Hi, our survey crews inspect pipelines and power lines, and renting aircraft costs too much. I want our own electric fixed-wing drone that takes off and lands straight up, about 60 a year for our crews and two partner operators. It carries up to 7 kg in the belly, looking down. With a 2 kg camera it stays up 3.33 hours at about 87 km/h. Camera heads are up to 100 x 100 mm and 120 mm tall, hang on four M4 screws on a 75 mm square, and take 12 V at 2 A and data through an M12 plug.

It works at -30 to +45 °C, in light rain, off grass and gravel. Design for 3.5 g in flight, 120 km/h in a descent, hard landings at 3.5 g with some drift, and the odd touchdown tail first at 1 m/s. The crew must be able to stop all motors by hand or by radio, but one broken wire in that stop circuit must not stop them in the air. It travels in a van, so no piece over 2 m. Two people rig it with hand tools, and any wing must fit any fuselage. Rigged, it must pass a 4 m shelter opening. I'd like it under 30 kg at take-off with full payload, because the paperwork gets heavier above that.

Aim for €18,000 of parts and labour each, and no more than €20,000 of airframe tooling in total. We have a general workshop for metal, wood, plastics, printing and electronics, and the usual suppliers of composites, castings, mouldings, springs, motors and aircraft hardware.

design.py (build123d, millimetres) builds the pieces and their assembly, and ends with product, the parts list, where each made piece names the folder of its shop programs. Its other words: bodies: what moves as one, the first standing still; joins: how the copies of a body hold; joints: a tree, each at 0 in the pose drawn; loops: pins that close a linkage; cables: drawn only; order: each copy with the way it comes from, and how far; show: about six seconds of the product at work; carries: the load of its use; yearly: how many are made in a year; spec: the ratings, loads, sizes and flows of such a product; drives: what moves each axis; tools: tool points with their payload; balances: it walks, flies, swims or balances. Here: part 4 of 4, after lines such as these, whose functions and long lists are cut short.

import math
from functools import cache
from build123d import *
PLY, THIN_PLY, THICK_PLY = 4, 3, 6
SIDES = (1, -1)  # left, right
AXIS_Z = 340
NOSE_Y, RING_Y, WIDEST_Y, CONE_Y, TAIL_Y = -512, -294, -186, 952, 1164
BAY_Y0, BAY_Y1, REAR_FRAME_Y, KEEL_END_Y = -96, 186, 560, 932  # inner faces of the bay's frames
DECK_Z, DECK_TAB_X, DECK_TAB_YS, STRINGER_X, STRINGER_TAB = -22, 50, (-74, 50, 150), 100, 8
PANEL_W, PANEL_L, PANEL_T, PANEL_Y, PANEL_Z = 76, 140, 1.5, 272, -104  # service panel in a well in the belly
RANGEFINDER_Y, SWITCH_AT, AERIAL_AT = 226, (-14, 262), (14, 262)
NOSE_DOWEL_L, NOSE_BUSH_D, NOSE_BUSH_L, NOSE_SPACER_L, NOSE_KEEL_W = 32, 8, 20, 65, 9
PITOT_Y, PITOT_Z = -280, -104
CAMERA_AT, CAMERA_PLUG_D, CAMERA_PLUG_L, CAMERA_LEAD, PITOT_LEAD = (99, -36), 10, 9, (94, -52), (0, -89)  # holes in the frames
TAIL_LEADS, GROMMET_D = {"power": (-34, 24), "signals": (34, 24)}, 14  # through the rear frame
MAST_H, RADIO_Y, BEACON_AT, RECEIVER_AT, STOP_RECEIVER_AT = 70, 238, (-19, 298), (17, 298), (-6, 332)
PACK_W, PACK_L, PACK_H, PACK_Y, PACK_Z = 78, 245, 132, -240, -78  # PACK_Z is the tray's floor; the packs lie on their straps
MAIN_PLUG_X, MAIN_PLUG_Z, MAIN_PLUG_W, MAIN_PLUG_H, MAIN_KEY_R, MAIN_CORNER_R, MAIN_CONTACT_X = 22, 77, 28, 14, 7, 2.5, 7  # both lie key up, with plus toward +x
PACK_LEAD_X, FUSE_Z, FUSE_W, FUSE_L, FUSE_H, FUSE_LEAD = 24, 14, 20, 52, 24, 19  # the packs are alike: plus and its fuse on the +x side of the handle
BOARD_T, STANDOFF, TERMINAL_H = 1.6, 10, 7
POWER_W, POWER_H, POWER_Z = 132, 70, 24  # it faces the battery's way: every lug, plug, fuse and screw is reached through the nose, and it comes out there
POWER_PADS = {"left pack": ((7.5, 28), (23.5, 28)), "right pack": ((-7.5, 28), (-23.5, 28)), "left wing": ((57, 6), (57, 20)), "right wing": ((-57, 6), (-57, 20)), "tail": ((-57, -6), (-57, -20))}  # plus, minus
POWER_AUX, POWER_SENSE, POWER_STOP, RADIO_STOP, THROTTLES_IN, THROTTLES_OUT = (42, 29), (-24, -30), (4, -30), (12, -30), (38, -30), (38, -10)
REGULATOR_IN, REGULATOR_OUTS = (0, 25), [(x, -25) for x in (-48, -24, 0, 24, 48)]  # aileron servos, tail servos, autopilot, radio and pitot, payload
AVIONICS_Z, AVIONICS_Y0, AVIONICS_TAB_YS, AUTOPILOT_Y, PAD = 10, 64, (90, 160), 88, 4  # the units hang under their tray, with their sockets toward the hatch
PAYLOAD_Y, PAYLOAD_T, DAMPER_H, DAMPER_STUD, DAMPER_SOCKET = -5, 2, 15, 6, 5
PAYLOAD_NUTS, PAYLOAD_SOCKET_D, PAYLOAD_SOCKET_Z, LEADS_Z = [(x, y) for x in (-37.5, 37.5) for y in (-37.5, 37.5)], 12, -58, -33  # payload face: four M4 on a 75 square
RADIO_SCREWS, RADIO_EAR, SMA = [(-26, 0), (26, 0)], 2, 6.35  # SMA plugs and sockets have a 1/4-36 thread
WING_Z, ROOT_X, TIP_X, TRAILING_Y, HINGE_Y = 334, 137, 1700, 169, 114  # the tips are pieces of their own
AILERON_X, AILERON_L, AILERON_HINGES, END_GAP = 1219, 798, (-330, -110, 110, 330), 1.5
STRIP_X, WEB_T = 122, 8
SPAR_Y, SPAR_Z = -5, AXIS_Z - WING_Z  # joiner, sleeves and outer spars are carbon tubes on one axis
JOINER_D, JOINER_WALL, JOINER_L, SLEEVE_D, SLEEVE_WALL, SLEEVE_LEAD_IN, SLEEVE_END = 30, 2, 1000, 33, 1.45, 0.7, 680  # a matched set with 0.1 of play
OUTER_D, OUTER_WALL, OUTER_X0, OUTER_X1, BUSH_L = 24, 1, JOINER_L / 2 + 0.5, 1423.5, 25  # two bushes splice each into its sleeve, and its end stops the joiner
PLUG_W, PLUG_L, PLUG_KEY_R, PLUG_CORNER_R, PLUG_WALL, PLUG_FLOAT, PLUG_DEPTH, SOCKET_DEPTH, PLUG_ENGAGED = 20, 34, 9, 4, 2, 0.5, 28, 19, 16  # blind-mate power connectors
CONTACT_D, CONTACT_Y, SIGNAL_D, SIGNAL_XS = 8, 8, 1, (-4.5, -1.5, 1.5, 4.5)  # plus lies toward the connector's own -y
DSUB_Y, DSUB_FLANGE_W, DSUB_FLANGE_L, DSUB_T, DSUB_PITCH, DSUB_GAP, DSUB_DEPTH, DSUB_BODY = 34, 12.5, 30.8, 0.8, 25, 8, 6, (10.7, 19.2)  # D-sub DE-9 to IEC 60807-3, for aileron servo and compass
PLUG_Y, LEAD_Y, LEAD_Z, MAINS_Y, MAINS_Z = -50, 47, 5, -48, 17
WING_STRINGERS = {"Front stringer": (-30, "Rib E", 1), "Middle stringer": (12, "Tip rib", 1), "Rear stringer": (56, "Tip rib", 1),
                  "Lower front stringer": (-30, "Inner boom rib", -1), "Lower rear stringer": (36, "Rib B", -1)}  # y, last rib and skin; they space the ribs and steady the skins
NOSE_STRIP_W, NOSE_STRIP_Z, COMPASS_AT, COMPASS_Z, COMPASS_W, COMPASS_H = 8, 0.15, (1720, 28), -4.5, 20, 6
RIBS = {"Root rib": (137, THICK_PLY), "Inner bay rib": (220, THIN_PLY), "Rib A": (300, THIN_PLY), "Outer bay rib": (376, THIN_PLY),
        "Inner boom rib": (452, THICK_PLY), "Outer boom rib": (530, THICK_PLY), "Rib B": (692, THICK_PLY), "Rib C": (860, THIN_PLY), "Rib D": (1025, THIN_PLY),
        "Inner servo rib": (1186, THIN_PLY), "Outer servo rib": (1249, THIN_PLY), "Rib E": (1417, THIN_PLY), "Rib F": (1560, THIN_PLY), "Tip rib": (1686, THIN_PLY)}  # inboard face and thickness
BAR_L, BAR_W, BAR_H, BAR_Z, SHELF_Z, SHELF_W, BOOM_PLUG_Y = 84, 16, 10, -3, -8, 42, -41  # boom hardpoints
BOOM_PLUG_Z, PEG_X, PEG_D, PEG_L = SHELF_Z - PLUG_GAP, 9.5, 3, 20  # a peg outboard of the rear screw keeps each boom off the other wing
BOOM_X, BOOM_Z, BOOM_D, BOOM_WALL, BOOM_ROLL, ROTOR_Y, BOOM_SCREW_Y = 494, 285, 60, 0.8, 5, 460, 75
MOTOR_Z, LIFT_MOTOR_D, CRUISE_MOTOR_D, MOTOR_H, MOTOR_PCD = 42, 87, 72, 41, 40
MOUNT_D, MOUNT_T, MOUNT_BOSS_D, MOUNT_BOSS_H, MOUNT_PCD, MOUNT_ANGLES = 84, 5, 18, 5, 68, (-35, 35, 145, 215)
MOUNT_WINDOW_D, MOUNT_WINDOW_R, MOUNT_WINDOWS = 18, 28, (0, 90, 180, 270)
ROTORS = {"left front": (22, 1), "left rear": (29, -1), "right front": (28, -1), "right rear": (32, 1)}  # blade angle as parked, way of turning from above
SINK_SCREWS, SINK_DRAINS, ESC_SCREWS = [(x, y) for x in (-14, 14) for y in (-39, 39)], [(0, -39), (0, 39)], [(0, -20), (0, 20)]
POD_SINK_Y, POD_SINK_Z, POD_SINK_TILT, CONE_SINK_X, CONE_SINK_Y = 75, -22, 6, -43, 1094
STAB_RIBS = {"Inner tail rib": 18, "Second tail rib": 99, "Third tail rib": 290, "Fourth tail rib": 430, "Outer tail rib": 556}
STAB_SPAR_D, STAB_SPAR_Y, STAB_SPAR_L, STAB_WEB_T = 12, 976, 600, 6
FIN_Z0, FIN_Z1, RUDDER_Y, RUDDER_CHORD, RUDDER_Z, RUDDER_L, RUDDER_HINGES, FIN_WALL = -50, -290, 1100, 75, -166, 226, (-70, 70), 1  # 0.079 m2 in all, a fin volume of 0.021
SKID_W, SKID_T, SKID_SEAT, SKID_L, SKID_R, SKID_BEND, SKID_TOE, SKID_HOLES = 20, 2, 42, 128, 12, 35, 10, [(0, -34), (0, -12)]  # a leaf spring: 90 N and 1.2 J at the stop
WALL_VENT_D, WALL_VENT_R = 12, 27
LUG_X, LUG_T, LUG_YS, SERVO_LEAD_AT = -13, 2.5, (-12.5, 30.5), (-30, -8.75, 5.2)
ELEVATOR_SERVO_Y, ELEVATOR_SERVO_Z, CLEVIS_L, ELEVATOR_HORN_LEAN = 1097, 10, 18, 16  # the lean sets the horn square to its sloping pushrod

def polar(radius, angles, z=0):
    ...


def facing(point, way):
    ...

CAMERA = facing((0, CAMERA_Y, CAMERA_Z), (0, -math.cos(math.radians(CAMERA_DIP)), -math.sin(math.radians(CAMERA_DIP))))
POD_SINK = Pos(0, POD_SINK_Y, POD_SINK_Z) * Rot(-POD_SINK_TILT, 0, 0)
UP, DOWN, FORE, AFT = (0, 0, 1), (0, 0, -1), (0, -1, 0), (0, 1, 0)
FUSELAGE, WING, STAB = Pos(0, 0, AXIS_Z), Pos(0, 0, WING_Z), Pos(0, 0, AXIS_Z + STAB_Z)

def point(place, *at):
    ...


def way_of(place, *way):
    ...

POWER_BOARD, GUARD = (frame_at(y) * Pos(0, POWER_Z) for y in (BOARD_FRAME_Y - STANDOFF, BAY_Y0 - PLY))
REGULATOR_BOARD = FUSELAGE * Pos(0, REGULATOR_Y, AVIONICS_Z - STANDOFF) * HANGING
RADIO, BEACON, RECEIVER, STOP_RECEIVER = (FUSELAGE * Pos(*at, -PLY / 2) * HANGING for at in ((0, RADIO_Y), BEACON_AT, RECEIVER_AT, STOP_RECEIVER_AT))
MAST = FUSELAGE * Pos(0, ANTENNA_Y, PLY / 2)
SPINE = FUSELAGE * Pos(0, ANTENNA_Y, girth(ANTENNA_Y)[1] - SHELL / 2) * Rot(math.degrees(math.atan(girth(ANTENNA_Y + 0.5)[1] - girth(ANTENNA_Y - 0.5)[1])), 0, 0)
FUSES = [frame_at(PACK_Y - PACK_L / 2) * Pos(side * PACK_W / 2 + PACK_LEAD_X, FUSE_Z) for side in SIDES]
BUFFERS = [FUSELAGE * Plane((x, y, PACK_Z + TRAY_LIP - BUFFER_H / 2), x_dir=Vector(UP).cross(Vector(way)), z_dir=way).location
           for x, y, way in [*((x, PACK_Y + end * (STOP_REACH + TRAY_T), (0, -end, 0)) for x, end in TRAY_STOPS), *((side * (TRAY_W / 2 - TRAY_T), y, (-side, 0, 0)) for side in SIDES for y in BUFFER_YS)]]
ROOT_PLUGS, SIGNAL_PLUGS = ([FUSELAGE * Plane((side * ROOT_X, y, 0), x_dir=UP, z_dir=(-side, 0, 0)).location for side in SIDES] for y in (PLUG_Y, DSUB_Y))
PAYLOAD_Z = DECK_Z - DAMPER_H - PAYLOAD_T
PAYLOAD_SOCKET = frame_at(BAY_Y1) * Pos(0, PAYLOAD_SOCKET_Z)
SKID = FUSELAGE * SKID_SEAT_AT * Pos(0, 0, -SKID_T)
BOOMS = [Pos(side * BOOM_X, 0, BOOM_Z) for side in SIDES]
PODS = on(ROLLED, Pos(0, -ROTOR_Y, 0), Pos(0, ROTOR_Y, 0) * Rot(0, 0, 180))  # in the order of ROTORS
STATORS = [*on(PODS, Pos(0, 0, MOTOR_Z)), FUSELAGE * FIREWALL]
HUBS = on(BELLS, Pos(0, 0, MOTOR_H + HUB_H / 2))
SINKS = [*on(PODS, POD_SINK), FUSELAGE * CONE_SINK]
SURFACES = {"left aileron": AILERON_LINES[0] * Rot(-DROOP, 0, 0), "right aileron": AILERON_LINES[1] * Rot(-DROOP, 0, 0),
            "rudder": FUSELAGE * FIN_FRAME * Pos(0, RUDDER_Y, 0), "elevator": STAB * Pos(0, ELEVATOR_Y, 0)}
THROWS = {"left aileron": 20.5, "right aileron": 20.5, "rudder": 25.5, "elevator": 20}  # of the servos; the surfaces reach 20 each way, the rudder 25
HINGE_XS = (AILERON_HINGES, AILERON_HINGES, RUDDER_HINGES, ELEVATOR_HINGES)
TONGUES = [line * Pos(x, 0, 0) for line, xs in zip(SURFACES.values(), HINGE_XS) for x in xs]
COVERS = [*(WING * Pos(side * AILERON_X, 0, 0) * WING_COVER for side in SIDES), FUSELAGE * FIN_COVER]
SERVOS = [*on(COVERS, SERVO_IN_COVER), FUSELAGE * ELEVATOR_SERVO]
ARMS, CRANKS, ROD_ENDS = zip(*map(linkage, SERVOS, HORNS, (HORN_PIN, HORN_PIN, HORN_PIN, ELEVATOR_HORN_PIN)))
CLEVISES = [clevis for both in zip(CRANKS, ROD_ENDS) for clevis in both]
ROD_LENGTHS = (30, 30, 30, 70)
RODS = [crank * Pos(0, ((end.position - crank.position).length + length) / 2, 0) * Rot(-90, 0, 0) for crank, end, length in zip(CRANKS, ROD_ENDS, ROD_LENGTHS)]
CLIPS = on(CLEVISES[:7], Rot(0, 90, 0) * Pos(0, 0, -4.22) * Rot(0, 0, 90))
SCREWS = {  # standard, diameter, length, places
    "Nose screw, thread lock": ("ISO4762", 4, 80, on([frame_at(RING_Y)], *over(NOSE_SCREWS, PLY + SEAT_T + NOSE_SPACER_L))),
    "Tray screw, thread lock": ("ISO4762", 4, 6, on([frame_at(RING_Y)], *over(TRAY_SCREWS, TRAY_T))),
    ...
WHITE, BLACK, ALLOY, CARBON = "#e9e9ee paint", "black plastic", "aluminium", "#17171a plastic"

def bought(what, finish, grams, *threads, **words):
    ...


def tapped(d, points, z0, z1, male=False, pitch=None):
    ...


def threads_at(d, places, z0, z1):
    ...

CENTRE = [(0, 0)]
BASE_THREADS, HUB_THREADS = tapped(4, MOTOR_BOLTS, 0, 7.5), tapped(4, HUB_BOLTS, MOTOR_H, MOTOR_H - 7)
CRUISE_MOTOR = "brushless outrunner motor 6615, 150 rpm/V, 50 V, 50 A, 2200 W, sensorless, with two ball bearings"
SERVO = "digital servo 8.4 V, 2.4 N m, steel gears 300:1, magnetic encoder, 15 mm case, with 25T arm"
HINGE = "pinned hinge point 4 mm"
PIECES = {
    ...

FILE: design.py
    "Cruise motor stator": bought(CRUISE_MOTOR, "#3a3a3e paint", 250, BASE_THREADS, material="aluminium"),
    "Cruise motor rotor": bought(CRUISE_MOTOR, "#84848e paint", 150, HUB_THREADS, material="aluminium"),
    **{f"{name.capitalize()} propeller": bought(f"carbon propeller {'26 x 8.5' if 'front' in name else '24 x 10'} inch, {'anti' * (way > 0)}clockwise", CARBON, 66 if "front" in name else 55, material="carbon fibre")
       for name, (_, way) in ROTORS.items()},
    "Pusher propeller": bought("carbon pusher propeller 22 x 14 inch", "#2a2a2e plastic", 55, material="carbon fibre"),
    "Motor controller": bought("brushless motor controller (ESC) 60 V, 60 A, 80 A peak, potted", "black paint", 74, tapped(3, ESC_SCREWS, 0, 6), material="aluminium"),
    "Servo case": bought(SERVO, "#a02020 paint", 38, material="aluminium"),
    "Servo arm": bought(SERVO, ALLOY, 4, material="aluminium"),
    "Hinge fork": bought(HINGE, "white plastic", 0.4, material="PA6"),
    "Hinge tongue": bought(HINGE, "white plastic", 0.3, material="PA6"),
    "Clevis": bought("aluminium clevis M3", ALLOY, 1.5, threads_at(3, [facing((0, 8, 0), AFT)], 0, CLEVIS_L - 8), material="aluminium"),
    "Clevis pin": bought("grooved clevis pin 3 x 8.7", "stainless steel", 0.6, material="stainless steel 304"),
    "Clip": {"bought": "DIN6799 2.3", "flexible": True},
    "Spring pin": bought("clevis spring pin 3 x 8, with a snap-on leaf", "zinc steel", 0.7, material="spring steel", flexible=True),
    "Pushrod": {"bought": f"ROD M3x{ROD_LENGTHS[0]}"},
    "Elevator pushrod": {"bought": f"ROD M3x{ROD_LENGTHS[3]}"},
    "Lock nut": {"bought": "ISO4032 M3"},
    "Battery": bought("semi-solid lithium battery pack 12S, 44.4 V, 33 Ah, 5C, with handle, protection board, thermistor and heater", "#27406e plastic", 4700),
    "Main fuse": bought("slow bolt-down fuse 125 A 58 V in a covered in-line holder", BLACK, 32, material="PA6"),
    "Battery strap": bought("hook-and-loop webbing strap 25 x 650", "black fabric", 14, material="fabric"),
    "Main socket": bought("keyed anti-spark panel socket with 8 mm contacts, 110 A, 180 A peak", BLACK, 14, material="PA6"),
    "Main plug": bought("keyed anti-spark plug with 8 mm contacts, 110 A, 180 A peak", BLACK, 16, material="PA6"),
    "Socket": bought("keyed floating blind-mate socket with two 8 mm contacts, 110 A, 180 A peak, and 4 signal contacts", BLACK, 26, material="PA6"),
    "Plug": bought("keyed blind-mate plug with two 8 mm contacts, 110 A, 180 A peak, and 4 signal contacts", BLACK, 28, material="PA6"),
    "Signal socket": bought("floating blind-mate D-sub socket DE-9, 5 A", "nickel", 5, material="PA6"),
    "Signal plug": bought("blind-mate D-sub plug DE-9, 5 A", "nickel", 5, material="PA6"),
    "Payload socket": bought("M12 panel socket, 8 contacts, 2 A", "nickel", 9, tapped(PAYLOAD_SOCKET_D, CENTRE, -12, 0, male=True, pitch=1), material="brass"),
    "Socket nut": bought("panel nut M12 x 1", "nickel", 0.8, tapped(PAYLOAD_SOCKET_D, CENTRE, 0, 1.6, pitch=1), material="brass"),
    "Camera socket": bought("blind-mate socket, 4 concentric contacts, 2 A", BLACK, 1.5, material="PA6"),
    "Camera plug": bought("blind-mate plug, 4 concentric contacts, 2 A", BLACK, 1.5, material="PA6"),
    "Cable grommet": bought("rubber grommet, bore 9, for a hole of 14 in a panel of 4", "black rubber", 0.9, material="rubber EPDM"),
    "Antenna grommet": bought("silicone grommet, bore 17.5, for a hole of 22 in a panel of 1.5", "white rubber", 1.1, material="silicone"),
    "Autopilot": bought("autopilot 5 V 3 W, with two inertial units, barometer and a servo rail in two banks", "#d9661f plastic", 60),
    "Radio": bought("telemetry and video radio 12 V 10 W, 900 to 2100 MHz", "#50555c paint", 75, material="aluminium"),
    "Radio aerial": bought("bulkhead whip aerial, SMA", BLACK, 10, tapped(SMA, CENTRE, 0, 8, male=True)),
    "Aerial nut": bought("panel nut 1/4-36, SMA", "brass", 0.4, tapped(SMA, CENTRE, 0, 1.6), material="brass"),
    "Satellite receiver": bought("satellite receiver, 5 V", BLACK, 20),
    "Compass": bought("potted compass module 20 x 20 x 6, 5 V, CAN", "white plastic", 4),
    "Stop receiver": bought("radio stop receiver 5 V, with a latching changeover relay", BLACK, 7),
    "Antenna socket": bought("flanged SMA socket with coaxial lead", "brass", 5, tapped(SMA, CENTRE, 2, 9, male=True), material="brass"),
    "Satellite antenna": bought("helical satellite antenna 18 x 54, SMA", BLACK, 16, tapped(SMA, CENTRE, 0, 8)),
    "Beacon": bought("search beacon with its own cell", "#e0b020 plastic", 25),
    "Forward camera": bought("bullet camera 14 x 34, 12 V 1 W", BLACK, 14),
    "Rangefinder": bought("laser rangefinder 5 V, 35 x 21 x 13", BLACK, 8),
    "Pitot probe": bought("heated pitot probe with airspeed sensor, 60 C thermostat and thermal fuse, 12 V 20 W", "stainless steel", 22, material="stainless steel 304"),
    "Arming switch": bought("sealed changeover toggle switch with a locking lever, gold contacts, 28 V 0.1 A, bushing M6 x 0.75", BLACK, 4, tapped(6, CENTRE, 0, 8, male=True, pitch=0.75)),
    "Switch nut": bought("panel nut M6 x 0.75", "stainless steel", 0.4, tapped(6, CENTRE, 0, 1.6, pitch=0.75), material="stainless steel 304"),
    "Payload damper": bought("rubber bobbin 15 x 15, M4 stud and socket", "black rubber", 6, tapped(4, CENTRE, 0, DAMPER_STUD, male=True), tapped(4, CENTRE, -DAMPER_H, DAMPER_SOCKET - DAMPER_H), material="rubber"),
    "Tee nut": bought("pronged tee nut M4", "stainless steel", 1.2, tapped(4, CENTRE, -1, PLY - 0.2), material="stainless steel 304"),
    "Standoff": bought("hexagon spacer M3 x 10, tapped through", ALLOY, 0.6, tapped(3, CENTRE, 0, STANDOFF), material="aluminium"),
    "Insert": {"bought": "INSERT M4x8"},
    "Clinch nut": {"bought": "CLINCH M4"},
    "Nose dowel": {"bought": f"ISO2338 6x{NOSE_DOWEL_L}"},
    "Boom peg": {"bought": f"ISO2338 {PEG_D}x{PEG_L}"},
    "Nose bush": bought(f"plastic guide bush 6.2 x {NOSE_BUSH_D} x {NOSE_BUSH_L}, with a collar", "white plastic", 0.6, material="PA6"),
    "Nose spacer": bought(f"round spacer 4.3 x 7 x {NOSE_SPACER_L}", ALLOY, 4.5, material="aluminium"),
    "Retaining washer": bought("nylon screw-retaining washer M4", "white plastic", 0.02, material="PA6"),
    "Mount limiter": bought("flanged compression limiter M4 x 5.5", "stainless steel", 0.8, material="stainless steel 304"),
    "Tail limiter": bought("flanged compression limiter M5 x 12", "stainless steel", 2, material="stainless steel 304"),
    **{name: {"bought": f"{standard} {'' if standard == 'TAPPING' else 'M'}{d}x{length}", "finish": "stainless steel"} for name, (standard, d, length, _) in SCREWS.items()},
}
PIECES["Motor mount"]["threads"] = tapped(6, CENTRE, 0, -MOUNT_T - MOUNT_BOSS_H) + tapped(4, polar(MOUNT_PCD / 2, MOUNT_ANGLES), 0, -MOUNT_T)


# ---------------------------------------------------------------- Bodies, joints and drives
def some(piece, *numbers):
    return [f"{piece}-{k}" for k in numbers]


def batch(piece, k, size):
    """The k-th set of so many copies."""
    return some(piece, *range((k - 1) * size + 1, k * size + 1))


PROPELLERS = [f"{name.capitalize()} propeller-1" for name in (*ROTORS, "pusher")]
MOTORS = [[f"{kind} motor {part}-{k}" for part in ("stator", "rotor")] for kind, count in (("Lift", 4), ("Cruise", 1)) for k in range(1, count + 1)]
ROTOR_NAMES = [*(f"{name} rotor" for name in ROTORS), "pusher"]
SURFACE_COPIES = ["Aileron-1", "Aileron-2", "Rudder-1", "Elevator-1"]
ROD_COPIES, HORN_COPIES = [*some("Pushrod", 1, 2, 3), "Elevator pushrod-1"], [*some("Horn", 1, 2, 3), "Elevator horn-1"]
PIN_COPIES = [*([f"Clevis pin-{n}", f"Clip-{n}"] for n in range(1, 8)), ["Spring pin-1"]]  # the elevator's comes off by hand, with the stabiliser
HINGE_NUMBERS = [range(sum(map(len, HINGE_XS[:k])) + 1, sum(map(len, HINGE_XS[:k + 1])) + 1) for k in range(4)]
BODIES, JOINTS, LOOPS, DRIVES = {"airframe": ["Lower shell-1"]}, [], [], []


def hinge(name, base, at, axis, throw=None):
    JOINTS.append({"name": name, "type": "hinge", "on": base, "moves": name, "at": at, "axis": axis, **({"range": [-throw, throw]} if throw else {})})


for k, name in enumerate(ROTOR_NAMES, 1):
    BODIES[name] = [MOTORS[k - 1][1], PROPELLERS[k - 1], f"Clamp plate-{k}", *batch("Propeller screw, thread lock", k, 4)]
    hinge(name, "airframe", point(STATORS[k - 1], 0, 0, MOTOR_H / 2), way_of(STATORS[k - 1], *UP))
    DRIVES.append({"joint": name, "by": MOTORS[k - 1], **({"rated": 1.8, "peak": 3, "speed": 37200} if name == "pusher" else {"rated": 3, "peak": 4.4, "speed": 39600})})  # peak: for seconds, within the controller's 80 A
for k, (name, line) in enumerate(SURFACES.items(), 1):
    axis = way_of(line, 1, 0, 0)
    BODIES[f"{name} servo"] = [f"Servo arm-{k}"]
    BODIES[f"{name} pushrod"] = [ROD_COPIES[k - 1], *batch("Lock nut", k, 2), *batch("Clevis", k, 2), *PIN_COPIES[2 * k - 2], *PIN_COPIES[2 * k - 1]]
    BODIES[name] = [SURFACE_COPIES[k - 1], HORN_COPIES[k - 1], *some("Hinge tongue", *HINGE_NUMBERS[k - 1])]
    hinge(f"{name} servo", "airframe", point(SERVOS[k - 1], -8, 0, 0), axis, THROWS[name])
    hinge(f"{name} pushrod", f"{name} servo", CRANKS[k - 1].position, axis)
    hinge(name, "airframe", TONGUES[HINGE_NUMBERS[k - 1][1] - 1].position, axis)
    LOOPS.append({"between": [f"{name} pushrod", name], "at": ROD_ENDS[k - 1].position, "axis": axis})
    DRIVES.append({"joint": f"{name} servo", "by": [f"Servo case-{k}", f"Servo arm-{k}"], "rated": 1, "peak": 2.3, "speed": 400})  # on an 8 V rail

# ---------------------------------------------------------------- Joins
JOINS = []


def join(how, one, *others):
    JOINS.extend([one, other, how] for other in others)


FRAMES = ["Front frame-1", "Battery frame-1", "Bay frame-1", "Rear frame-1"]
for shell in ("Lower shell-1", "Upper shell-1"):
    join("glue", shell, *FRAMES, *some("Stringer", 1, 2), "Radio deck-1", "Tail keel-1", "Tail cone-1", "Left fairing-1", "Right fairing-1")
for upper, lower in (("Upper shell-1", "Lower shell-1"), ("Upper nose-1", "Lower nose-1"), ("Upper tail skin-1", "Lower tail skin-1")):
    join("glue", upper, lower)
join("glue", "Nose ring-1", "Lower nose-1", "Upper nose-1", "Nose keel-1", "Camera plug-1", *some("Nose dowel", 1, 2), *some("Screw seat", 1, 2))
join("glue", "Inlet baffle-1", "Lower nose-1")
join("glue", "Nose keel-1", "Lower nose-1", "Upper nose-1")
join("glue", "Front frame-1", *some("Stringer", 1, 2), *some("Battery rail", 1, 2), *some("Nose bush", 1, 2), "Pitot holder-1", "Camera socket-1", *some("Main socket", 1, 2))
join("glue", "Battery frame-1", *some("Stringer", 1, 2), *some("Battery rail", 1, 2), *some("Side plate", 1, 2), "Deck-1", "Hatch cleat-1")
join("glue", "Bay frame-1", *some("Side plate", 1, 2), "Deck-1", "Radio deck-1", "Hatch cleat-2")
join("glue", "Board frame-1", *some("Side plate", 1, 2), "Deck-1")
join("glue", "Rear frame-1", "Radio deck-1", "Tail keel-1")
join("press", "Front frame-1", *batch("Tee nut", 1, 4))  # tee nuts hold by prongs, which are left off
join("press", "Deck-1", *batch("Tee nut", 2, 4))
join("press", "Radio deck-1", *some("Tee nut", 9, 10))
join("press", "Payload plate-1", *batch("Clinch nut", 1, 4))  # the sheet flows into their undercuts, which are left off
join("glue", "Sensor well-1", "Lower shell-1")
join("glue", "Service panel-1", "Rangefinder-1")  # this, the beacon, the receivers, the pads, the buffers and the fuse holders stick on with peelable tape
join("glue", "Camera holder-1", "Lower nose-1", "Forward camera-1")
join("glue", "Pitot holder-1", "Pitot probe-1")
join("glue", "Radio deck-1", "Antenna mast-1", "Beacon-1", "Satellite receiver-1", "Stop receiver-1")
join("glue", "Battery tray-1", *batch("Battery buffer", 1, len(BUFFERS)))
join("glue", "Antenna mast-1", "Antenna socket-1")
for pad in batch("Damping pad", 1, 4):
    join("glue", pad, "Avionics tray-1", "Autopilot-1")
for strap in some("Battery strap", 1, 2):
    join("tie", strap, "Battery tray-1")  # closed by hook and loop
join("glue", "Tail cone-1", "Fin-1")
join("glue", "Fore fin-1", "Fin-1", "Lower shell-1")
join("press", "Fin-1", *batch("Insert", 3, 2))
join("glue", "Fin-1", *some("Hinge fork", *HINGE_NUMBERS[2]))
join("glue", "Tail web-1", "Upper tail skin-1", "Lower tail skin-1", *some("Hinge fork", *HINGE_NUMBERS[3]), *batch("Hinge block", 3, 4))
join("glue", "Tail nose strip-1", "Upper tail skin-1", "Lower tail skin-1")
for n, fork in enumerate((*HINGE_NUMBERS[0], *HINGE_NUMBERS[1], *HINGE_NUMBERS[3]), 1):
    join("glue", f"Hinge block-{n}", f"Hinge fork-{fork}")
for k, hand in enumerate(("Left", "Right"), 1):
    upper, lower = (f"{hand} {part} skin-1" for part in ("upper", "lower"))
    join("press", f"Hatch cleat-{k}", *batch("Insert", k, 2))  # knurled and melted in
    join("press", f"Main socket-{k}", f"Main plug-{k}")  # held by its sprung contacts and pulled by hand
    join("glue", f"Battery-{k}", f"Main fuse-{k}")
    join("glue", upper, lower)
    join("glue", f"Side plate-{k}", "Deck-1", "Avionics tray-1", "Centre sleeve-1", *batch("Incidence pin", k, 2))
    join("glue", f"{hand} fairing-1", "Centre sleeve-1", *batch("Incidence pin", k, 2))
    for bush in batch("Spar bush", k, 2):
        join("glue", bush, f"Wing sleeve-{k}", f"Outer spar-{k}")
    for rib, (x, _) in RIBS.items():
        join("glue", f"{rib}-{k}", upper, lower, f"{hand} web-1", f"Nose strip-{k}", *[f"Wing sleeve-{k}"] * (x < SLEEVE_END), *[f"Outer spar-{k}"] * (SLEEVE_END < x < OUTER_X1),
             *(f"{name}-{k}" for name, (_, last, _) in WING_STRINGERS.items() if x <= RIBS[last][0]))
    for name, (*_, side) in WING_STRINGERS.items():
        join("glue", upper if side > 0 else lower, f"{name}-{k}")
    join("glue", f"Nose strip-{k}", upper, lower)
    for rib in ("Inner", "Outer"):
        join("glue", f"{rib} boom rib-{k}", f"Plug shelf-{k}", *batch("Boom hardpoint", k, 2))
        join("glue", f"{rib} servo rib-{k}", f"Servo box-{k}")
    join("glue", f"{hand} web-1", upper, lower, f"Inner trailing edge-{k}", f"Outer trailing edge-{k}", *some("Hinge fork", *HINGE_NUMBERS[k - 1]), *batch("Hinge block", k, 4))
    join("glue", f"{hand} wing tip-1", upper, lower, f"Tip rib-{k}", f"Compass-{k}")
    join("glue", f"Root rib-{k}", *batch("Lock block", k, 2))
    join("glue", f"Pylon-{k}", f"Boom tube-{k}", f"Boom peg-{k}", *batch("Crush sleeve", k, 2))
    join("glue", f"Boom tube-{k}", *batch("Motor pod", k, 2))
    for rib, x in STAB_RIBS.items():
        join("glue", f"{rib}-{k}", "Upper tail skin-1", "Lower tail skin-1", "Tail web-1", "Tail nose strip-1", *["Tail spar-1"] * (x < STAB_SPAR_L / 2))
    for bar in batch("Tail hardpoint", k, 2):
        join("glue", bar, f"Inner tail rib-{k}", f"Second tail rib-{k}")
    join("glue", f"Tail tip-{k}", "Upper tail skin-1", "Lower tail skin-1", f"Outer tail rib-{k}")
for k in range(1, 5):
    join("glue", f"Leg-{k}", f"Leg plug-{k}", f"Foot-{k}")
    join("glue", SURFACE_COPIES[k - 1], HORN_COPIES[k - 1], *some("Hinge tongue", *HINGE_NUMBERS[k - 1]))
for pin, clip in PIN_COPIES[:7]:
    join("snap", clip, pin)
join("snap", "Spring pin-1", "Clevis-8")


# ---------------------------------------------------------------- Order of assembly
def put(copies, way=None, travel=30, **words):
    return {"put": [copies] if isinstance(copies, str) else copies, **({"from": way, "travel": travel} if way else {}), **words}


def group(name, way, travel, *inner):
    return [{"group": name, "steps": list(inner)}, put(f"@{name}", way, travel)]


def drive_in(name, k=1, size=None, travel=None):
    """Steps for the k-th set of these screws, each along its own axis."""
    _, _, length, places = SCREWS[name]
    size, ways = size or len(places), {}
    for copy, place in zip(batch(name, k, size), places[(k - 1) * size:]):
        ways.setdefault(tuple(round(v, 5) for v in way_of(place, *UP)), []).append(copy)
    return [put(copies, way, travel or length + 10) for way, copies in ways.items()]


def surface_steps(k):
    name, line = list(SURFACES.items())[k - 1]
    hinges = [put([f"Hinge tongue-{n}", f"Hinge fork-{n}"], way_of(line, *FORE)) for n in HINGE_NUMBERS[k - 1]]
    return group(f"{name} with hinges", AFT, 40, put(SURFACE_COPIES[k - 1]), put(HORN_COPIES[k - 1], way_of(line, *DOWN), 20), *hinges)


def pin_steps(n):
    return [put(f"Clevis pin-{n}", way_of(CLEVISES[n - 1], 1, 0, 0), 15), put(f"Clip-{n}", way_of(CLIPS[n - 1], -1, 0, 0), 10)]


def rod_steps(k, way):
    along = way_of(RODS[k - 1], *UP)
    return group(f"pushrod {k}", way, 30, put(ROD_COPIES[k - 1]), *(put(f"{piece}-{n}", end, 20) for n, end in ((2 * k - 1, -along), (2 * k, along)) for piece in ("Lock nut", "Clevis")))


def covered_servo_steps(k):
    inward = way_of(COVERS[k - 1], *UP)
    return [*group(f"servo {k}", -inward, 40, put(f"Servo cover-{k}"), put([f"Servo case-{k}", f"Servo arm-{k}"], inward, 40), *drive_in("Servo screw", k, 2)), *drive_in("Cover screw", k, 4),
            *surface_steps(k), *rod_steps(k, -inward), *pin_steps(2 * k - 1), *pin_steps(2 * k)]


def controller_steps(k):
    inward = way_of(SINKS[k - 1], *UP)
    return [*group(f"controller {k}", -inward, 30, put(f"Heat sink-{k}"), put(f"Motor controller-{k}", inward, 20), *drive_in("Controller screw, thread lock", k, 2)), *drive_in("Heat sink screw", k, 4)]


def motor_steps(k, mount):
    axis = way_of(STATORS[k - 1], *UP)
    return group(f"motor {k}", axis, 60, put(mount), put(MOTORS[k - 1], axis, 20), *drive_in("Motor screw, thread lock", k, 4))


def side_steps(k, side):
    """The pins and the centre sleeve cure between two gauge ribs, cast from the wings' master jig."""
    return group(f"side {k}", (side, 0, 0), 30, put(f"Side plate-{k}"), put(batch("Incidence pin", k, 2), (-side, 0, 0), 70))

def wing_steps(k, hand, side):
    out, inward = (side, 0, 0), (-side, 0, 0)
    rib = lambda name: put(f"{name}-{k}", out, (SLEEVE_END if RIBS[name][0] < SLEEVE_END else OUTER_X1) - RIBS[name][0] + 10)
    return group(f"{hand} wing", out, JOINER_L / 2 - STRIP_X + 10,
                 put(f"Wing sleeve-{k}"), put(f"Root rib-{k}", inward, 20), rib("Inner bay rib"), rib("Rib A"), rib("Outer bay rib"),
                 put(batch("Lock block", k, 2), inward),  # glued on the master jig, whose two pins and joiner stub set blocks and sleeve within 0.03, so that any wing fits any fuselage
                 rib("Inner boom rib"), put([f"Plug shelf-{k}", *batch("Boom hardpoint", k, 2)], out, 260), rib("Outer boom rib"),
                 *group(f"{hand} spar", out, 190, put(f"Outer spar-{k}"), put(f"Spar bush-{2 * k}", inward, 190), put(f"Spar bush-{2 * k - 1}", inward)),
                 rib("Rib B"), rib("Rib C"), rib("Rib D"), rib("Inner servo rib"), rib("Outer servo rib"), rib("Rib E"),
                 put(f"{hand} web-1", AFT), put([f"Rib F-{k}", f"Tip rib-{k}"], FORE), put(f"Nose strip-{k}", FORE), *(put(f"{name}-{k}", (0, 0, skin)) for name, (*_, skin) in WING_STRINGERS.items()),
                 put(batch("Hinge block", k, 4), UP), put(f"Servo box-{k}", DOWN), put([f"Plug-{k}", f"Signal plug-{k}"], inward, 40), *drive_in("Plug screw", k, 2), *drive_in("Signal plug screw", k, 2),
                 put(f"{hand} lower skin-1", DOWN, 40), put(f"{hand} upper skin-1", UP, 40), put(f"{hand} wing tip-1", out),
                 put([f"Socket-{k + 2}", f"Compass-{k}"], DOWN), *drive_in("Socket screw", k + 2, 2), put([f"Inner trailing edge-{k}", f"Outer trailing edge-{k}"], AFT), *covered_servo_steps(k))


def boom_steps(k):
    ends = []
    for n, way in ((2 * k - 1, FORE), (2 * k, AFT)):  # a motor's leads hang out of the controller's opening, and are plugged there
        ends += [put(f"Motor pod-{n}", way, 40), *drive_in("Pod screw", n, 1), *motor_steps(n, f"Motor mount-{n}"), put(batch("Mount limiter", n, 4), way_of(PODS[n - 1], *DOWN), 50),
                 *drive_in("Mount screw, thread lock", n, 4, 50), *controller_steps(n)]
    return [*group(f"boom {k}", DOWN, 150, put(f"Boom tube-{k}"), put(f"Pylon-{k}", FORE, 410), put(batch("Crush sleeve", k, 2), DOWN, 90), put([f"Plug-{k + 2}", f"Boom peg-{k}"], UP, 40), *drive_in("Plug screw", k + 2, 2), *ends),
            *drive_in("Boom screw, thread lock", k, 2)]


def stabiliser_steps():
    halves = []
    for k, side in enumerate(SIDES, 1):
        rib = lambda name: put(f"{name} tail rib-{k}", (side, 0, 0), STAB_SPAR_L / 2)
        halves += [rib("Inner"), put(batch("Tail hardpoint", k, 2), (side, 0, 0), 290), rib("Second"), rib("Third")]
    return group("stabiliser", UP, 60, put("Tail spar-1"), *halves, put("Tail web-1", AFT), put(some("Fourth tail rib", 1, 2) + some("Outer tail rib", 1, 2), FORE),
                 put("Tail nose strip-1", FORE), put(batch("Hinge block", 3, 4), UP),
                 put("Lower tail skin-1", DOWN), put("Upper tail skin-1", UP), put("Tail tip-1", (1, 0, 0)), put("Tail tip-2", (-1, 0, 0)), *surface_steps(4))


ORDER = [
    put("Lower shell-1"),  # the harnesses go in before shells and skins are closed, and have no steps here
    put("Sensor well-1", UP, 160),
    *group("frames", UP, 160,
           put("Battery frame-1"), put("Hatch cleat-1", AFT), put(batch("Insert", 1, 2), DOWN),
           *group("bay", AFT, 30, put("Deck-1"), put(batch("Tee nut", 2, 4), UP, 15),
                  *group("board frame", UP, 20, put("Board frame-1"), put(batch("Standoff", 1, 4), FORE), *drive_in("Standoff screw, thread lock", 1, 4)),
                  *side_steps(1, 1), put("Avionics tray-1", (-1, 0, 0)), *side_steps(2, -1),
                  put(batch("Standoff", 2, 4), DOWN), *drive_in("Standoff screw, thread lock", 2, 4)),
           put("Bay frame-1", AFT), put(["Hatch cleat-2", "Payload socket-1"], FORE), put("Socket nut-1", AFT), put(batch("Insert", 2, 2), DOWN),
           put("Radio deck-1", AFT), put(some("Tee nut", 9, 10), UP), put("Rear frame-1", AFT), put("Tail keel-1", AFT),
           put(some("Cable grommet", 1, 2), in_place="opened"),  # folded into its hole, where it springs open
           put(some("Stringer", 1, 2) + some("Battery rail", 1, 2), FORE), put("Front frame-1", FORE), put(batch("Tee nut", 1, 4) + some("Nose bush", 1, 2), AFT), put("Pitot holder-1", AFT),
           put([*some("Main socket", 1, 2), "Camera socket-1"], FORE), put("Centre sleeve-1", (1, 0, 0), 280), put("Antenna mast-1", UP), put("Antenna socket-1", UP)),
    put("Upper shell-1", UP, 120), put("Antenna grommet-1", way_of(SPINE, *UP)), put("Satellite antenna-1", UP), put("Pitot probe-1", DOWN, 40),
    put(["Radio-1", "Beacon-1", "Satellite receiver-1", "Stop receiver-1"], DOWN, 140), *drive_in("Radio screw, thread lock", travel=140),
    *group("service panel", DOWN, 50, put("Service panel-1"), put(["Rangefinder-1", "Arming switch-1"], UP), put(["Switch nut-1", "Radio aerial-1"], DOWN), put("Aerial nut-1", UP)), *drive_in("Panel screw"),
    *[step for k, (hand, side) in enumerate(zip(("Left", "Right"), SIDES), 1)
      for step in (put(f"{hand} fairing-1", (side, 0, 0), 60), put([f"Socket-{k}", f"Signal socket-{k}"], (side, 0, 0)), *drive_in("Socket screw", k, 2), *drive_in("Signal socket screw", k, 2))],
    put("Tail cone-1", AFT), put("Fin-1", DOWN), put("Fore fin-1", DOWN), *covered_servo_steps(3),
    put(batch("Insert", 3, 2), way_of(SKID, *DOWN)), put("Tail skid-1", way_of(SKID, *DOWN)), *drive_in("Skid screw, thread lock"),
    put("Power board-1", FORE, 240), *drive_in("Board screw, thread lock", 1, 4, 230), put("Board guard-1", FORE, 210), *drive_in("Guard screw", travel=210),
    put(["Servo case-4", "Servo arm-4"], (1, 0, 0), 40), *drive_in("Servo screw", 4, 2), *motor_steps(5, "Firewall-1"), *drive_in("Firewall screw, thread lock"), *controller_steps(5),
    *rod_steps(4, UP), *pin_steps(7), put(batch("Tail limiter", 1, 4), DOWN, 20), *stabiliser_steps(), *drive_in("Tail screw, thread lock"), put("Spring pin-1", (1, 0, 0), 15),
    put("Regulator board-1", path=[(0, 0, -24), (0, -30, 0), (0, 0, -126)]), *drive_in("Board screw, thread lock", 2, 4),
    *group("autopilot", DOWN, 150, put("Autopilot-1"), put(batch("Damping pad", 1, 4), UP)),
    put(batch("Payload damper", 1, 4), DOWN, 130), *group("payload plate", DOWN, 110, put("Payload plate-1"), put(batch("Clinch nut", 1, 4), UP)), *drive_in("Payload screw, thread lock"),
    *group("hatch", DOWN, 40, put("Hatch-1"), put("Window-1", UP, 80), *drive_in("Window screw")), *drive_in("Hatch screw, thread lock", travel=70),
    put("Wing joiner-1", (1, 0, 0), 650), *wing_steps(1, "Left", 1), *wing_steps(2, "Right", -1), *drive_in("Wing screw, thread lock"), *boom_steps(1), *boom_steps(2),
    *[step for k, pod in enumerate(PODS, 1) for step in group(f"leg {k}", way_of(pod, *DOWN), 70, put(f"Leg-{k}"), put(f"Leg plug-{k}", way_of(pod, *UP), 40), put(f"Foot-{k}", way_of(pod, *DOWN)))],
    *[step for k, hub in enumerate(HUBS, 1) for step in (put(PROPELLERS[k - 1], way_of(hub, *UP)), put(f"Clamp plate-{k}", way_of(hub, *UP)), *drive_in("Propeller screw, thread lock", k, 4))],  # before the packs make the controllers live
    *group("battery", FORE, 220, put("Battery tray-1"), put(batch("Battery buffer", 1, len(BUFFERS)), UP), put("Battery-1", UP), put("Battery-2", UP), put(some("Main fuse", 1, 2), FORE), put(some("Battery strap", 1, 2), in_place="tied")),
    *drive_in("Tray screw, thread lock"), put(some("Main plug", 1, 2), FORE),
    *group("nose", FORE, 110, put("Lower nose-1"), put("Camera holder-1", UP, 90), put("Forward camera-1", way_of(CAMERA, *UP), 45), put("Inlet baffle-1", UP, 110),
           *group("nose ring", AFT, 90, put("Nose ring-1"), put([*some("Nose dowel", 1, 2), "Camera plug-1"], AFT), put(some("Screw seat", 1, 2), FORE), put(some("Nose spacer", 1, 2), FORE),
                  *drive_in("Nose screw, thread lock"), put(some("Retaining washer", 1, 2), AFT, 10)),
           put("Nose keel-1", UP, 110), put("Upper nose-1", UP, 110)),
]


# ---------------------------------------------------------------- Wiring
def lead(d, colour, *points):
    """A cable along straight runs, with each corner rounded."""
    points = [Vector(p) for p in points]
    runs = [b - a for a, b in zip(points, points[1:])]
    through = [(points[0], runs[0])]
    for k, (before, after) in enumerate(zip(runs, runs[1:])):
        room = min(before.length * (0.96 if k == 0 else 0.48), after.length * (0.96 if k == len(runs) - 2 else 0.48))
        ease = min(room, max(5 * d * math.tan(math.radians(before.get_angle(after)) / 2), 4 * d))
        through += [(points[k + 1] - before.normalized() * ease, before), (points[k + 1] + after.normalized() * ease, after)]
    through.append((points[-1], runs[-1]))
    return {"d": d, "finish": f"{colour} rubber", "through": [["airframe", [round(v, 2) for v in at], [round(v, 4) for v in way.normalized()]] for at, way in through]}


def cores(colours, *points):
    """A light lead, core beside core."""
    return [lead(1.5, colour, *(Vector(p) + Vector(1, 1, 1) * 1.1 * (k - (len(colours) - 1) / 2) for p in points)) for k, colour in enumerate(colours)]


TWIN, SERVO_LEAD, BUS_LEAD = ("red", "black"), ("orange", "red", "brown"), ("red", "white", "yellow", "black")


def route(place, *points):
    return [point(place, *p) for p in points]


def body(*points):
    return route(FUSELAGE, *points)


def pad(at, z=BOARD_T):
    return point(POWER_BOARD, *at, z)


def through(bundle, dx, dz):
    x, z = TAIL_LEADS[bundle]
    return body(*((x + dx, REAR_FRAME_Y + dy, z + dz) for dy in (-50, 50)))


def root_contact(k, x, y, depth):
    """A point on a contact's axis in a root connector; depth counts toward the fuselage."""
    return point(ROOT_PLUGS[k], x, y, depth)


def power_leads():
    front, lug = PACK_Y - PACK_L / 2, BOARD_T + TERMINAL_H
    lug_y = pad((0, 0), lug).Y
    for k, (hand, side, fuse) in enumerate(zip(("left", "right"), SIDES, FUSES)):
        plus, minus = (side * MAIN_PLUG_X + way * MAIN_CONTACT_X for way in SIDES)
        to_plug = lambda x: body((x, front - 6, MAIN_PLUG_Z - 5), (x, RING_Y - 44, MAIN_PLUG_Z), (x, RING_Y - 17.5, MAIN_PLUG_Z))
        x = side * PACK_W / 2 - PACK_LEAD_X
        yield lead(6, "red", *route(fuse, (0, -FUSE_L / 2 - 40, 0), (0, -FUSE_L / 2 - 40, FUSE_LEAD), (0, -FUSE_L / 2, FUSE_LEAD)))
        yield lead(6, "red", *route(fuse, (0, FUSE_L / 2, FUSE_LEAD), (0, FUSE_L / 2 + 12, FUSE_LEAD)), *to_plug(plus))
        yield lead(6, "black", *body((x, front, 4), (x, front - 26, 4), (x, front - 24, 48)), *to_plug(minus))
        for at, colour, x, dip in zip(POWER_PADS[f"{hand} pack"], ("red", "black"), (plus, minus), (0, 8)):
            yield lead(6, colour, *body((x, RING_Y + 16, MAIN_PLUG_Z), (x, -245, MAIN_PLUG_Z - dip), (at[0], -150, MAIN_PLUG_Z - dip), (at[0], lug_y, MAIN_PLUG_Z)), pad(at, lug))
        for at, colour, x, y in zip(POWER_PADS[f"{hand} wing"], ("red", "black"), (86, 79), (-CONTACT_Y, CONTACT_Y)):
            yield lead(6, colour, pad(at, lug), *body((side * x, lug_y, 22 + at[1] / 4)), root_contact(k, 0, y, ROOT_X - x), root_contact(k, 0, y, SOCKET_DEPTH))
    for at, colour, dx in zip(POWER_PADS["tail"], ("red", "black"), (-2.1, 2.1)):
        z = POWER_Z + at[1]
        yield lead(4, colour, pad(at, lug), *body((-71.5, lug_y, z), (-71.5, -58, z), (-62 + dx, -24, 31), (-60 + dx, BAY_Y1, 31)), *through("power", dx, 0), *body((-24 + dx, CONE_Y, 18)),
                   *route(SINKS[4], (4 * dx, 80, 13.5), (4 * dx, 33, 13.5)))
    for x, z, _ in polar(2.4, (0, 120, 240)):  # the pusher's phases, with a loop that lets the firewall come out
        yield lead(4, "black", *body((CONE_SINK_X + 17, CONE_SINK_Y - 20 + 2 * x, 2 * z - 6), (-8, 1040 + x, z - 18), (28 - x, 1040 + x, z - 18), (10 - x, 1110, z - 18), (x - WALL_VENT_R, 1140, z), (x - WALL_VENT_R, TAIL_Y + 1, z)))


UNDER_DECK = DECK_Z - 8


def light_leads():
    port = lambda side, y: body((side * 42.5, y, -2))[0]  # in the autopilot's flanks
    down = lambda at, z=UNDER_DECK: [pad(at), *body((at[0], BAY_Y0 + 7, POWER_Z + at[1]), (at[0], BAY_Y0 + 7, z))]  # from a plug of the power board through the deck
    front = lambda x: body((x, -45, UNDER_DECK), (x, 22, UNDER_DECK), (x, 44, -1), (x, AUTOPILOT_Y - 22, -1))  # under the deck to the autopilot
    rail = lambda x, z: body((x, AUTOPILOT_Y + 17, -3), (x, AUTOPILOT_Y + 17, z))
    reg = lambda at, z: route(REGULATOR_BOARD, (*at, BOARD_T), (*at, z))
    slot = lambda x: body((x, BAY_Y1 - 24, LEADS_Z), (x, BAY_Y1 + 24, LEADS_Z))
    for side, place in zip(SIDES, SIGNAL_PLUGS):
        yield lead(4, "grey", port(side, 72), *body((side * 62, 72, -2), (side * 66, DSUB_Y, 0)), point(place, 0, 0, DSUB_GAP + DSUB_DEPTH))
    left, right, tail = ((THROTTLES_OUT[0] + dx, THROTTLES_OUT[1]) for dx in (8, -8, 0))
    yield lead(3, "grey", *down((THROTTLES_IN[0] - 4, THROTTLES_IN[1])), *front(18))
    yield lead(3, "grey", pad(left), pad(left, 14), *body((76, -90, -2)), root_contact(0, 0, 0, 54), root_contact(0, 0, 0, SOCKET_DEPTH))
    yield lead(3, "grey", *down(right, DECK_Z - 3.5), *body((-24, -46, DECK_Z - 3.5), (-52, -46, -4)), root_contact(1, 0, 0, 46), root_contact(1, 0, 0, SOCKET_DEPTH))
    tailward = lambda x, dx, dz: [*slot(x + 40), *body((x + 32, 424, -24), (x + 28, 480, 24 + dz)), *through("signals", dx, dz), *body((x + 6, CONE_Y, 20))]
    aft = lambda x, dx, dz: [*rail(x, LEADS_Z), *tailward(x, dx, dz)]
    yield lead(2.5, "white", *down(tail), *body((40, 70, UNDER_DECK)), *tailward(2, -2.4, 1.8), *route(SINKS[4], (0, 70, 13.5), (0, 33, 13.5)))
    yield from cores(SERVO_LEAD, *aft(13, 1.6, 1.2), *body((6, 1130, 14), (27, 1130, 5)), point(SERVOS[3], *SERVO_LEAD_AT))
    yield from cores(SERVO_LEAD, *aft(7.5, 0, -2), *body((0, RUDDER_Y - 74, 0)), *route(COVERS[2], (60, -32, 10), (-15, -32, 12)), point(SERVOS[2], *SERVO_LEAD_AT))
    yield lead(3.5, "red", pad(POWER_AUX), pad(POWER_AUX, 14), *body((POWER_AUX[0] + 4, -92, 76), (50, -40, 70), (78, 90, 30), (78, 140, 30), (76, 150, -10), (44, 160, -24)), *reg(REGULATOR_IN, 24)[::-1])
    yield lead(3, "grey", *down(POWER_SENSE), *front(-18))
    for at, x in zip(REGULATOR_OUTS[:3], (21, 17, -18)):
        yield lead(2.5, "red", *reg(at, 22), *rail(x, -22)[::-1])
    yield lead(3, "red", *reg(REGULATOR_OUTS[3], -LEADS_Z), *body((-16, 170, LEADS_Z), (-16, BAY_Y1 + 7, LEADS_Z)), *route(RADIO, (10, -20, 31), (10, -20, 18)))
    yield lead(2.5, "red", *reg(REGULATOR_OUTS[4], -LEADS_Z), *slot(-30), *route(PAYLOAD_SOCKET, (-3.5, 0, -48), (-3.5, 0, -12)))
    yield lead(2.5, "grey", *rail(-11, LEADS_Z), *slot(8)[:1], *route(RADIO, (-8, -20, 31), (-8, -20, 18)))
    yield lead(4, "black", *route(RADIO, (0, -14, 18)), *route(PAYLOAD_SOCKET, (0, 0, BAY_Y1 - RADIO_Y + 14), (0, 0, -12)))
    under_unit = lambda unit, height, x, y: [*route(unit, (x, y, -LEADS_Z - PLY / 2), (x, y, height))]
    flank = lambda side, y, x: [port(side, y), *body((side * x, y, -2), (side * x, y + 24, LEADS_Z)), *slot(side * x)]
    yield from cores(TWIN, *flank(-1, 102, 56), *body((-44, 270, LEADS_Z)), *under_unit(BEACON, 14, 0, 0))
    yield from cores(BUS_LEAD, *flank(1, 96, 60), *body((48, 270, LEADS_Z)), *under_unit(RECEIVER, 12, 0, 0))
    yield lead(2.5, "red", *flank(-1, 94, 61), *body((-46, 300, LEADS_Z)), *under_unit(STOP_RECEIVER, 9, 8, 0))
    yield lead(2.5, "grey", *flank(-1, 86, 66), *body((-30, RANGEFINDER_Y, -56), (0, RANGEFINDER_Y, -70), (0, RANGEFINDER_Y, PANEL_Z + PANEL_T + 13)))
    switch = lambda dx: body((SWITCH_AT[0] + dx, SWITCH_AT[1], -62), (SWITCH_AT[0] + dx, SWITCH_AT[1], PANEL_Z + PANEL_T + 15))
    yield lead(2.5, "yellow", *down(POWER_STOP), *front(POWER_STOP[0])[:1], *body((8, 60, UNDER_DECK), (28, 100, LEADS_Z - 5), (24, 146, LEADS_Z - 5)), *slot(24), *body((24, 250, -50)), *switch(4))
    yield lead(2.5, "yellow", *down(RADIO_STOP), *body((RADIO_STOP[0], 60, UNDER_DECK), (32, 100, LEADS_Z - 5), (28, 146, LEADS_Z - 5)), *slot(28), *body((28, 270, -46), (8, 306, -46)), *under_unit(STOP_RECEIVER, 9, -6, 0))
    yield lead(2.5, "black", *route(RECEIVER, (0, 18, 6), (0, 46, 6)), *route(MAST, (0, 0, -26), (0, 0, MAST_H - 10)))
    yield lead(2.5, "black", *route(RADIO, (-21, 22, 9), (-42, 22, 9)), *body((42, RADIO_Y + 22, -48), (*AERIAL_AT, -70), (*AERIAL_AT, PANEL_Z + 8)))
    x, z = PITOT_LEAD
    pitot = lambda dx, rise: body((x + dx, PITOT_Y, PITOT_Z), (x + dx, PITOT_Y, z), (x + dx, -73, z), (rise, -73, UNDER_DECK))
    yield lead(2.5, "grey", *pitot(1.5, -6), *front(-6))
    yield lead(2.5, "red", *pitot(-1.5, -11), *front(-11)[:1], *body((-11, 70, UNDER_DECK), (-32, 96, -26)), *reg((REGULATOR_OUTS[3][0] + 4, REGULATOR_OUTS[3][1]), 26)[::-1])
    (x, z), (hole_x, hole_z) = CAMERA_AT, CAMERA_LEAD
    yield lead(2.5, "black", *route(FUSELAGE * CAMERA, (0, 0, -34), (0, 0, -60)), *body((76, -398, -27), (86, -356, -36), (x, RING_Y - 26, z), (x, RING_Y - CAMERA_PLUG_L, z)))
    yield lead(2.5, "black", *body((x, RING_Y + CAMERA_PLUG_L, z), (x, RING_Y + 50, z), (hole_x, BAY_Y0 - 40, hole_z), (hole_x, BAY_Y0 + 24, hole_z), (hole_x - 8, -20, hole_z), (hole_x - 8, 100, LEADS_Z)),
               *slot(68), *route(RADIO, (-50, -16, 12), (-21, -16, 12)))


def wing_leads(k, side):
    span = lambda *points: route(WING, *((side * x, y, z) for x, y, z in points))
    for d, colour, y in ((6, "red", -CONTACT_Y), (3, "grey", 0), (6, "black", CONTACT_Y)):
        dy, socket = side * y, BOOM_PLUG_Z + SOCKET_DEPTH
        yield lead(d, colour, root_contact(k, 0, y, -PLUG_DEPTH), root_contact(k, 0, y, -PLUG_DEPTH - 14),
                   *span((RIBS["Inner bay rib"][0] - 14, MAINS_Y + 0.8 * dy, MAINS_Z), (BOOM_X - 36, MAINS_Y + 0.8 * dy, MAINS_Z), (BOOM_X - 12, BOOM_PLUG_Y + y, MAINS_Z), (BOOM_X, BOOM_PLUG_Y + y, socket)))
    back = ROOT_X + DSUB_DEPTH
    outboard = lambda dx, dy, dz: span((back, DSUB_Y + dx, SPAR_Z), (back + 16, DSUB_Y + dx, SPAR_Z), (back + 56, LEAD_Y + dy, LEAD_Z + dz), (RIBS["Rib D"][0] + 40, LEAD_Y + dy, LEAD_Z + dz))
    yield from cores(SERVO_LEAD, *outboard(3, 1.2, -1.2), *span((AILERON_X - 30, LEAD_Y, LEAD_Z)), *route(COVERS[k], *[(12, -27.4, 12.5)] * (side < 0), (-15, -27.4, 13.5)), point(SERVOS[k], *SERVO_LEAD_AT))
    x, y = COMPASS_AT
    yield lead(2.5, "grey", *outboard(-3, -1.7, 1.7), *span((RIBS["Inner servo rib"][0] - 30, y, 7), (x, y, 7), (x, y, COMPASS_Z)))
    plug = WING_Z + BOOM_PLUG_Z - PLUG_DEPTH - BOOM_Z
    for pod, way in zip(PODS[2 * k:], (-1, 1)):
        for d, colour, x, dy, z in ((4, "red", -11, -CONTACT_Y, -12), (4, "black", 11, CONTACT_Y, -12), (2.5, "white", 17, 0, -18)):
            y = BOOM_PLUG_Y + dy + 2 * way
            yield lead(d, colour, *route(BOOMS[k], (x / 4, y, plug), (x / 2, y, z), (x, way * BOOM_SCREW_Y, z), (x, way * 200, z + 4)), *route(pod * POD_SINK, (-way * x * 0.8, 80, 13.5), (-way * x * 0.8, 33, 13.5)))
        for x in (-4.2, 0, 4.2):  # the phases, with a loop that lets the controller be plugged outside the pod
            yield lead(4, "black", point(pod * POD_SINK, x, -20, 17), *route(pod, (x, 68, 6), (x, 150, -5), (x, 150, 23), (x, MOUNT_WINDOW_R, 23), (x, MOUNT_WINDOW_R, MOTOR_Z)))


# Supply rails
#   44.4 V (50.4 V full), 110 A in hover, 300 A for seconds: two 12S packs, each through its slow 125 A fuse and keyed anti-spark plug (8 AWG) to the power board and its shunts.
#     From there plain copper feeds each wing's root plug and boom plug (8 AWG) and two 60 A controllers (12 AWG), and through the board's 60 A fuse the pusher's controller (12 AWG, twisted).
#     The lift motors have no fuse or switch of their own, since one that opened would drop the aircraft.
#     Each controller feeds its motor's three phases (12 AWG, with bullet plugs), senses back-EMF and brakes electrically. A 7.5 A blade fuse feeds the regulator board, where each converter has its own.
#   8 V, 5 A, twice, regulator board: one bank of the servo rail for the ailerons (through the roots' D-subs), the other for elevator and rudder (22 AWG, three cores).
#   5 V, 3 A, regulator board: autopilot, and through it the satellite and stop receivers, the compasses in the wing tips, the rangefinder and the charge of the beacon's own cell.
#   12 V, 4 A, regulator board: pitot heater (20 W, switched by the probe's own thermostat and thermal fuse), radio (10 W), and through the radio the camera (1 W) by the plug at the nose ring.
#   12 V, 2 A, regulator board: the payload socket alone, through a fuse that resets; its data go to the radio.
# Signals: the autopilot sends pulses to four servos and, across the power board, to five controllers. It reads the board's current, voltage and stop, and pitot, rangefinder, receiver and compasses.
# Stop: a latch on the power board shorts all five throttle lines, whatever the autopilot does, and the controllers then cut and brake their motors. It starts stopped, and stays so until both run lines close.
#   The arming switch and the stop receiver are changeovers, each on its own three-core lead and plug. Both at "run" free the latch; either at "stop" opens its run line and closes its stop line.
#   A resistor across each stop contact shows the board a broken line, and the autopilot then refuses a take-off.
#   Only a run line opened and its stop line closed together stop the motors, so a bounce, a broken wire, a loose plug or a lost link does not in flight. The aircraft is rigged with the packs unplugged. They are plugged in last, with the switch off, and the motors are freed by radio from a distance.
# Signal leads and those of the regulator board are sheathed cables with their return inside. Ring lugs, bullet plugs, the plugs of light leads and cable ties are left off
CABLES = [*power_leads(), *light_leads(), *wing_leads(0, 1), *wing_leads(1, -1)]


def spin(turns):
    return {name: way * 360 * turns for name, (_, way) in zip(ROTOR_NAMES, ROTORS.values())}


def stick(roll, pitch, yaw):
    return {"left aileron servo": roll, "right aileron servo": -roll, "elevator servo": pitch, "rudder servo": yaw}


FULL_STICK = [THROWS[name] for name in ("left aileron", "elevator", "rudder")]
product = {
    "name": "VTOL fixed-wing quadplane drone",
    "yearly": 60,
    "pieces": PIECES,
    "bodies": BODIES,
    "joins": JOINS,
    "joints": JOINTS,
    "loops": LOOPS,
    "drives": DRIVES,
    "tools": [{"on": "Payload plate-1", "at": [0, PAYLOAD_Y, AXIS_Z + PAYLOAD_Z], "payload_kg": 7}],
    "balances": True,
    "cables": CABLES,
    "order": ORDER,
    "carries": [{"on": ["Payload plate-1"], "newtons": 70}],
    "show": [{"move": spin(3), "seconds": 2, "steady": True},  # hover
             {"move": {**spin(5), "pusher": 720}, "seconds": 1.3, "steady": True},  # transition
             {"move": {**stick(*FULL_STICK), "pusher": 1440}, "seconds": 1, "steady": True},  # on the wing
             {"move": {**stick(*(-throw for throw in FULL_STICK)), "pusher": 2160}, "seconds": 1.2, "steady": True},
             {"move": {**stick(0, 0, 0), "pusher": 2520}, "seconds": 0.7, "steady": True}],
    "spec": {"size": [3625, 1750, 620], "grams": 24600,
             "volts": 44.4, "watts": 740, "run_hours": 3.33,  # mean draw at 87 km/h with a 2 kg camera, hover included, on 84% of the packs; 7 kg leave 3 hours
             "use": "aircraft, outdoor", "celsius": [-30, 45], "hot": {"Battery-1": 40, "Battery-2": 40},  # the packs' warming mats
             "loads": [{"on": "Tail skid-1", "newtons": 90, "way": UP, "at": point(SKID, 0, SKID_L, 0)},  # tail first at 1 m/s
                       {"on": "Payload plate-1", "newtons": 240, "way": DOWN},  # 3.5 g
                       {"on": "Motor mount-1", "newtons": 135, "way": UP}]},  # full lift: 6300 rpm in front, 6600 at the rear
}
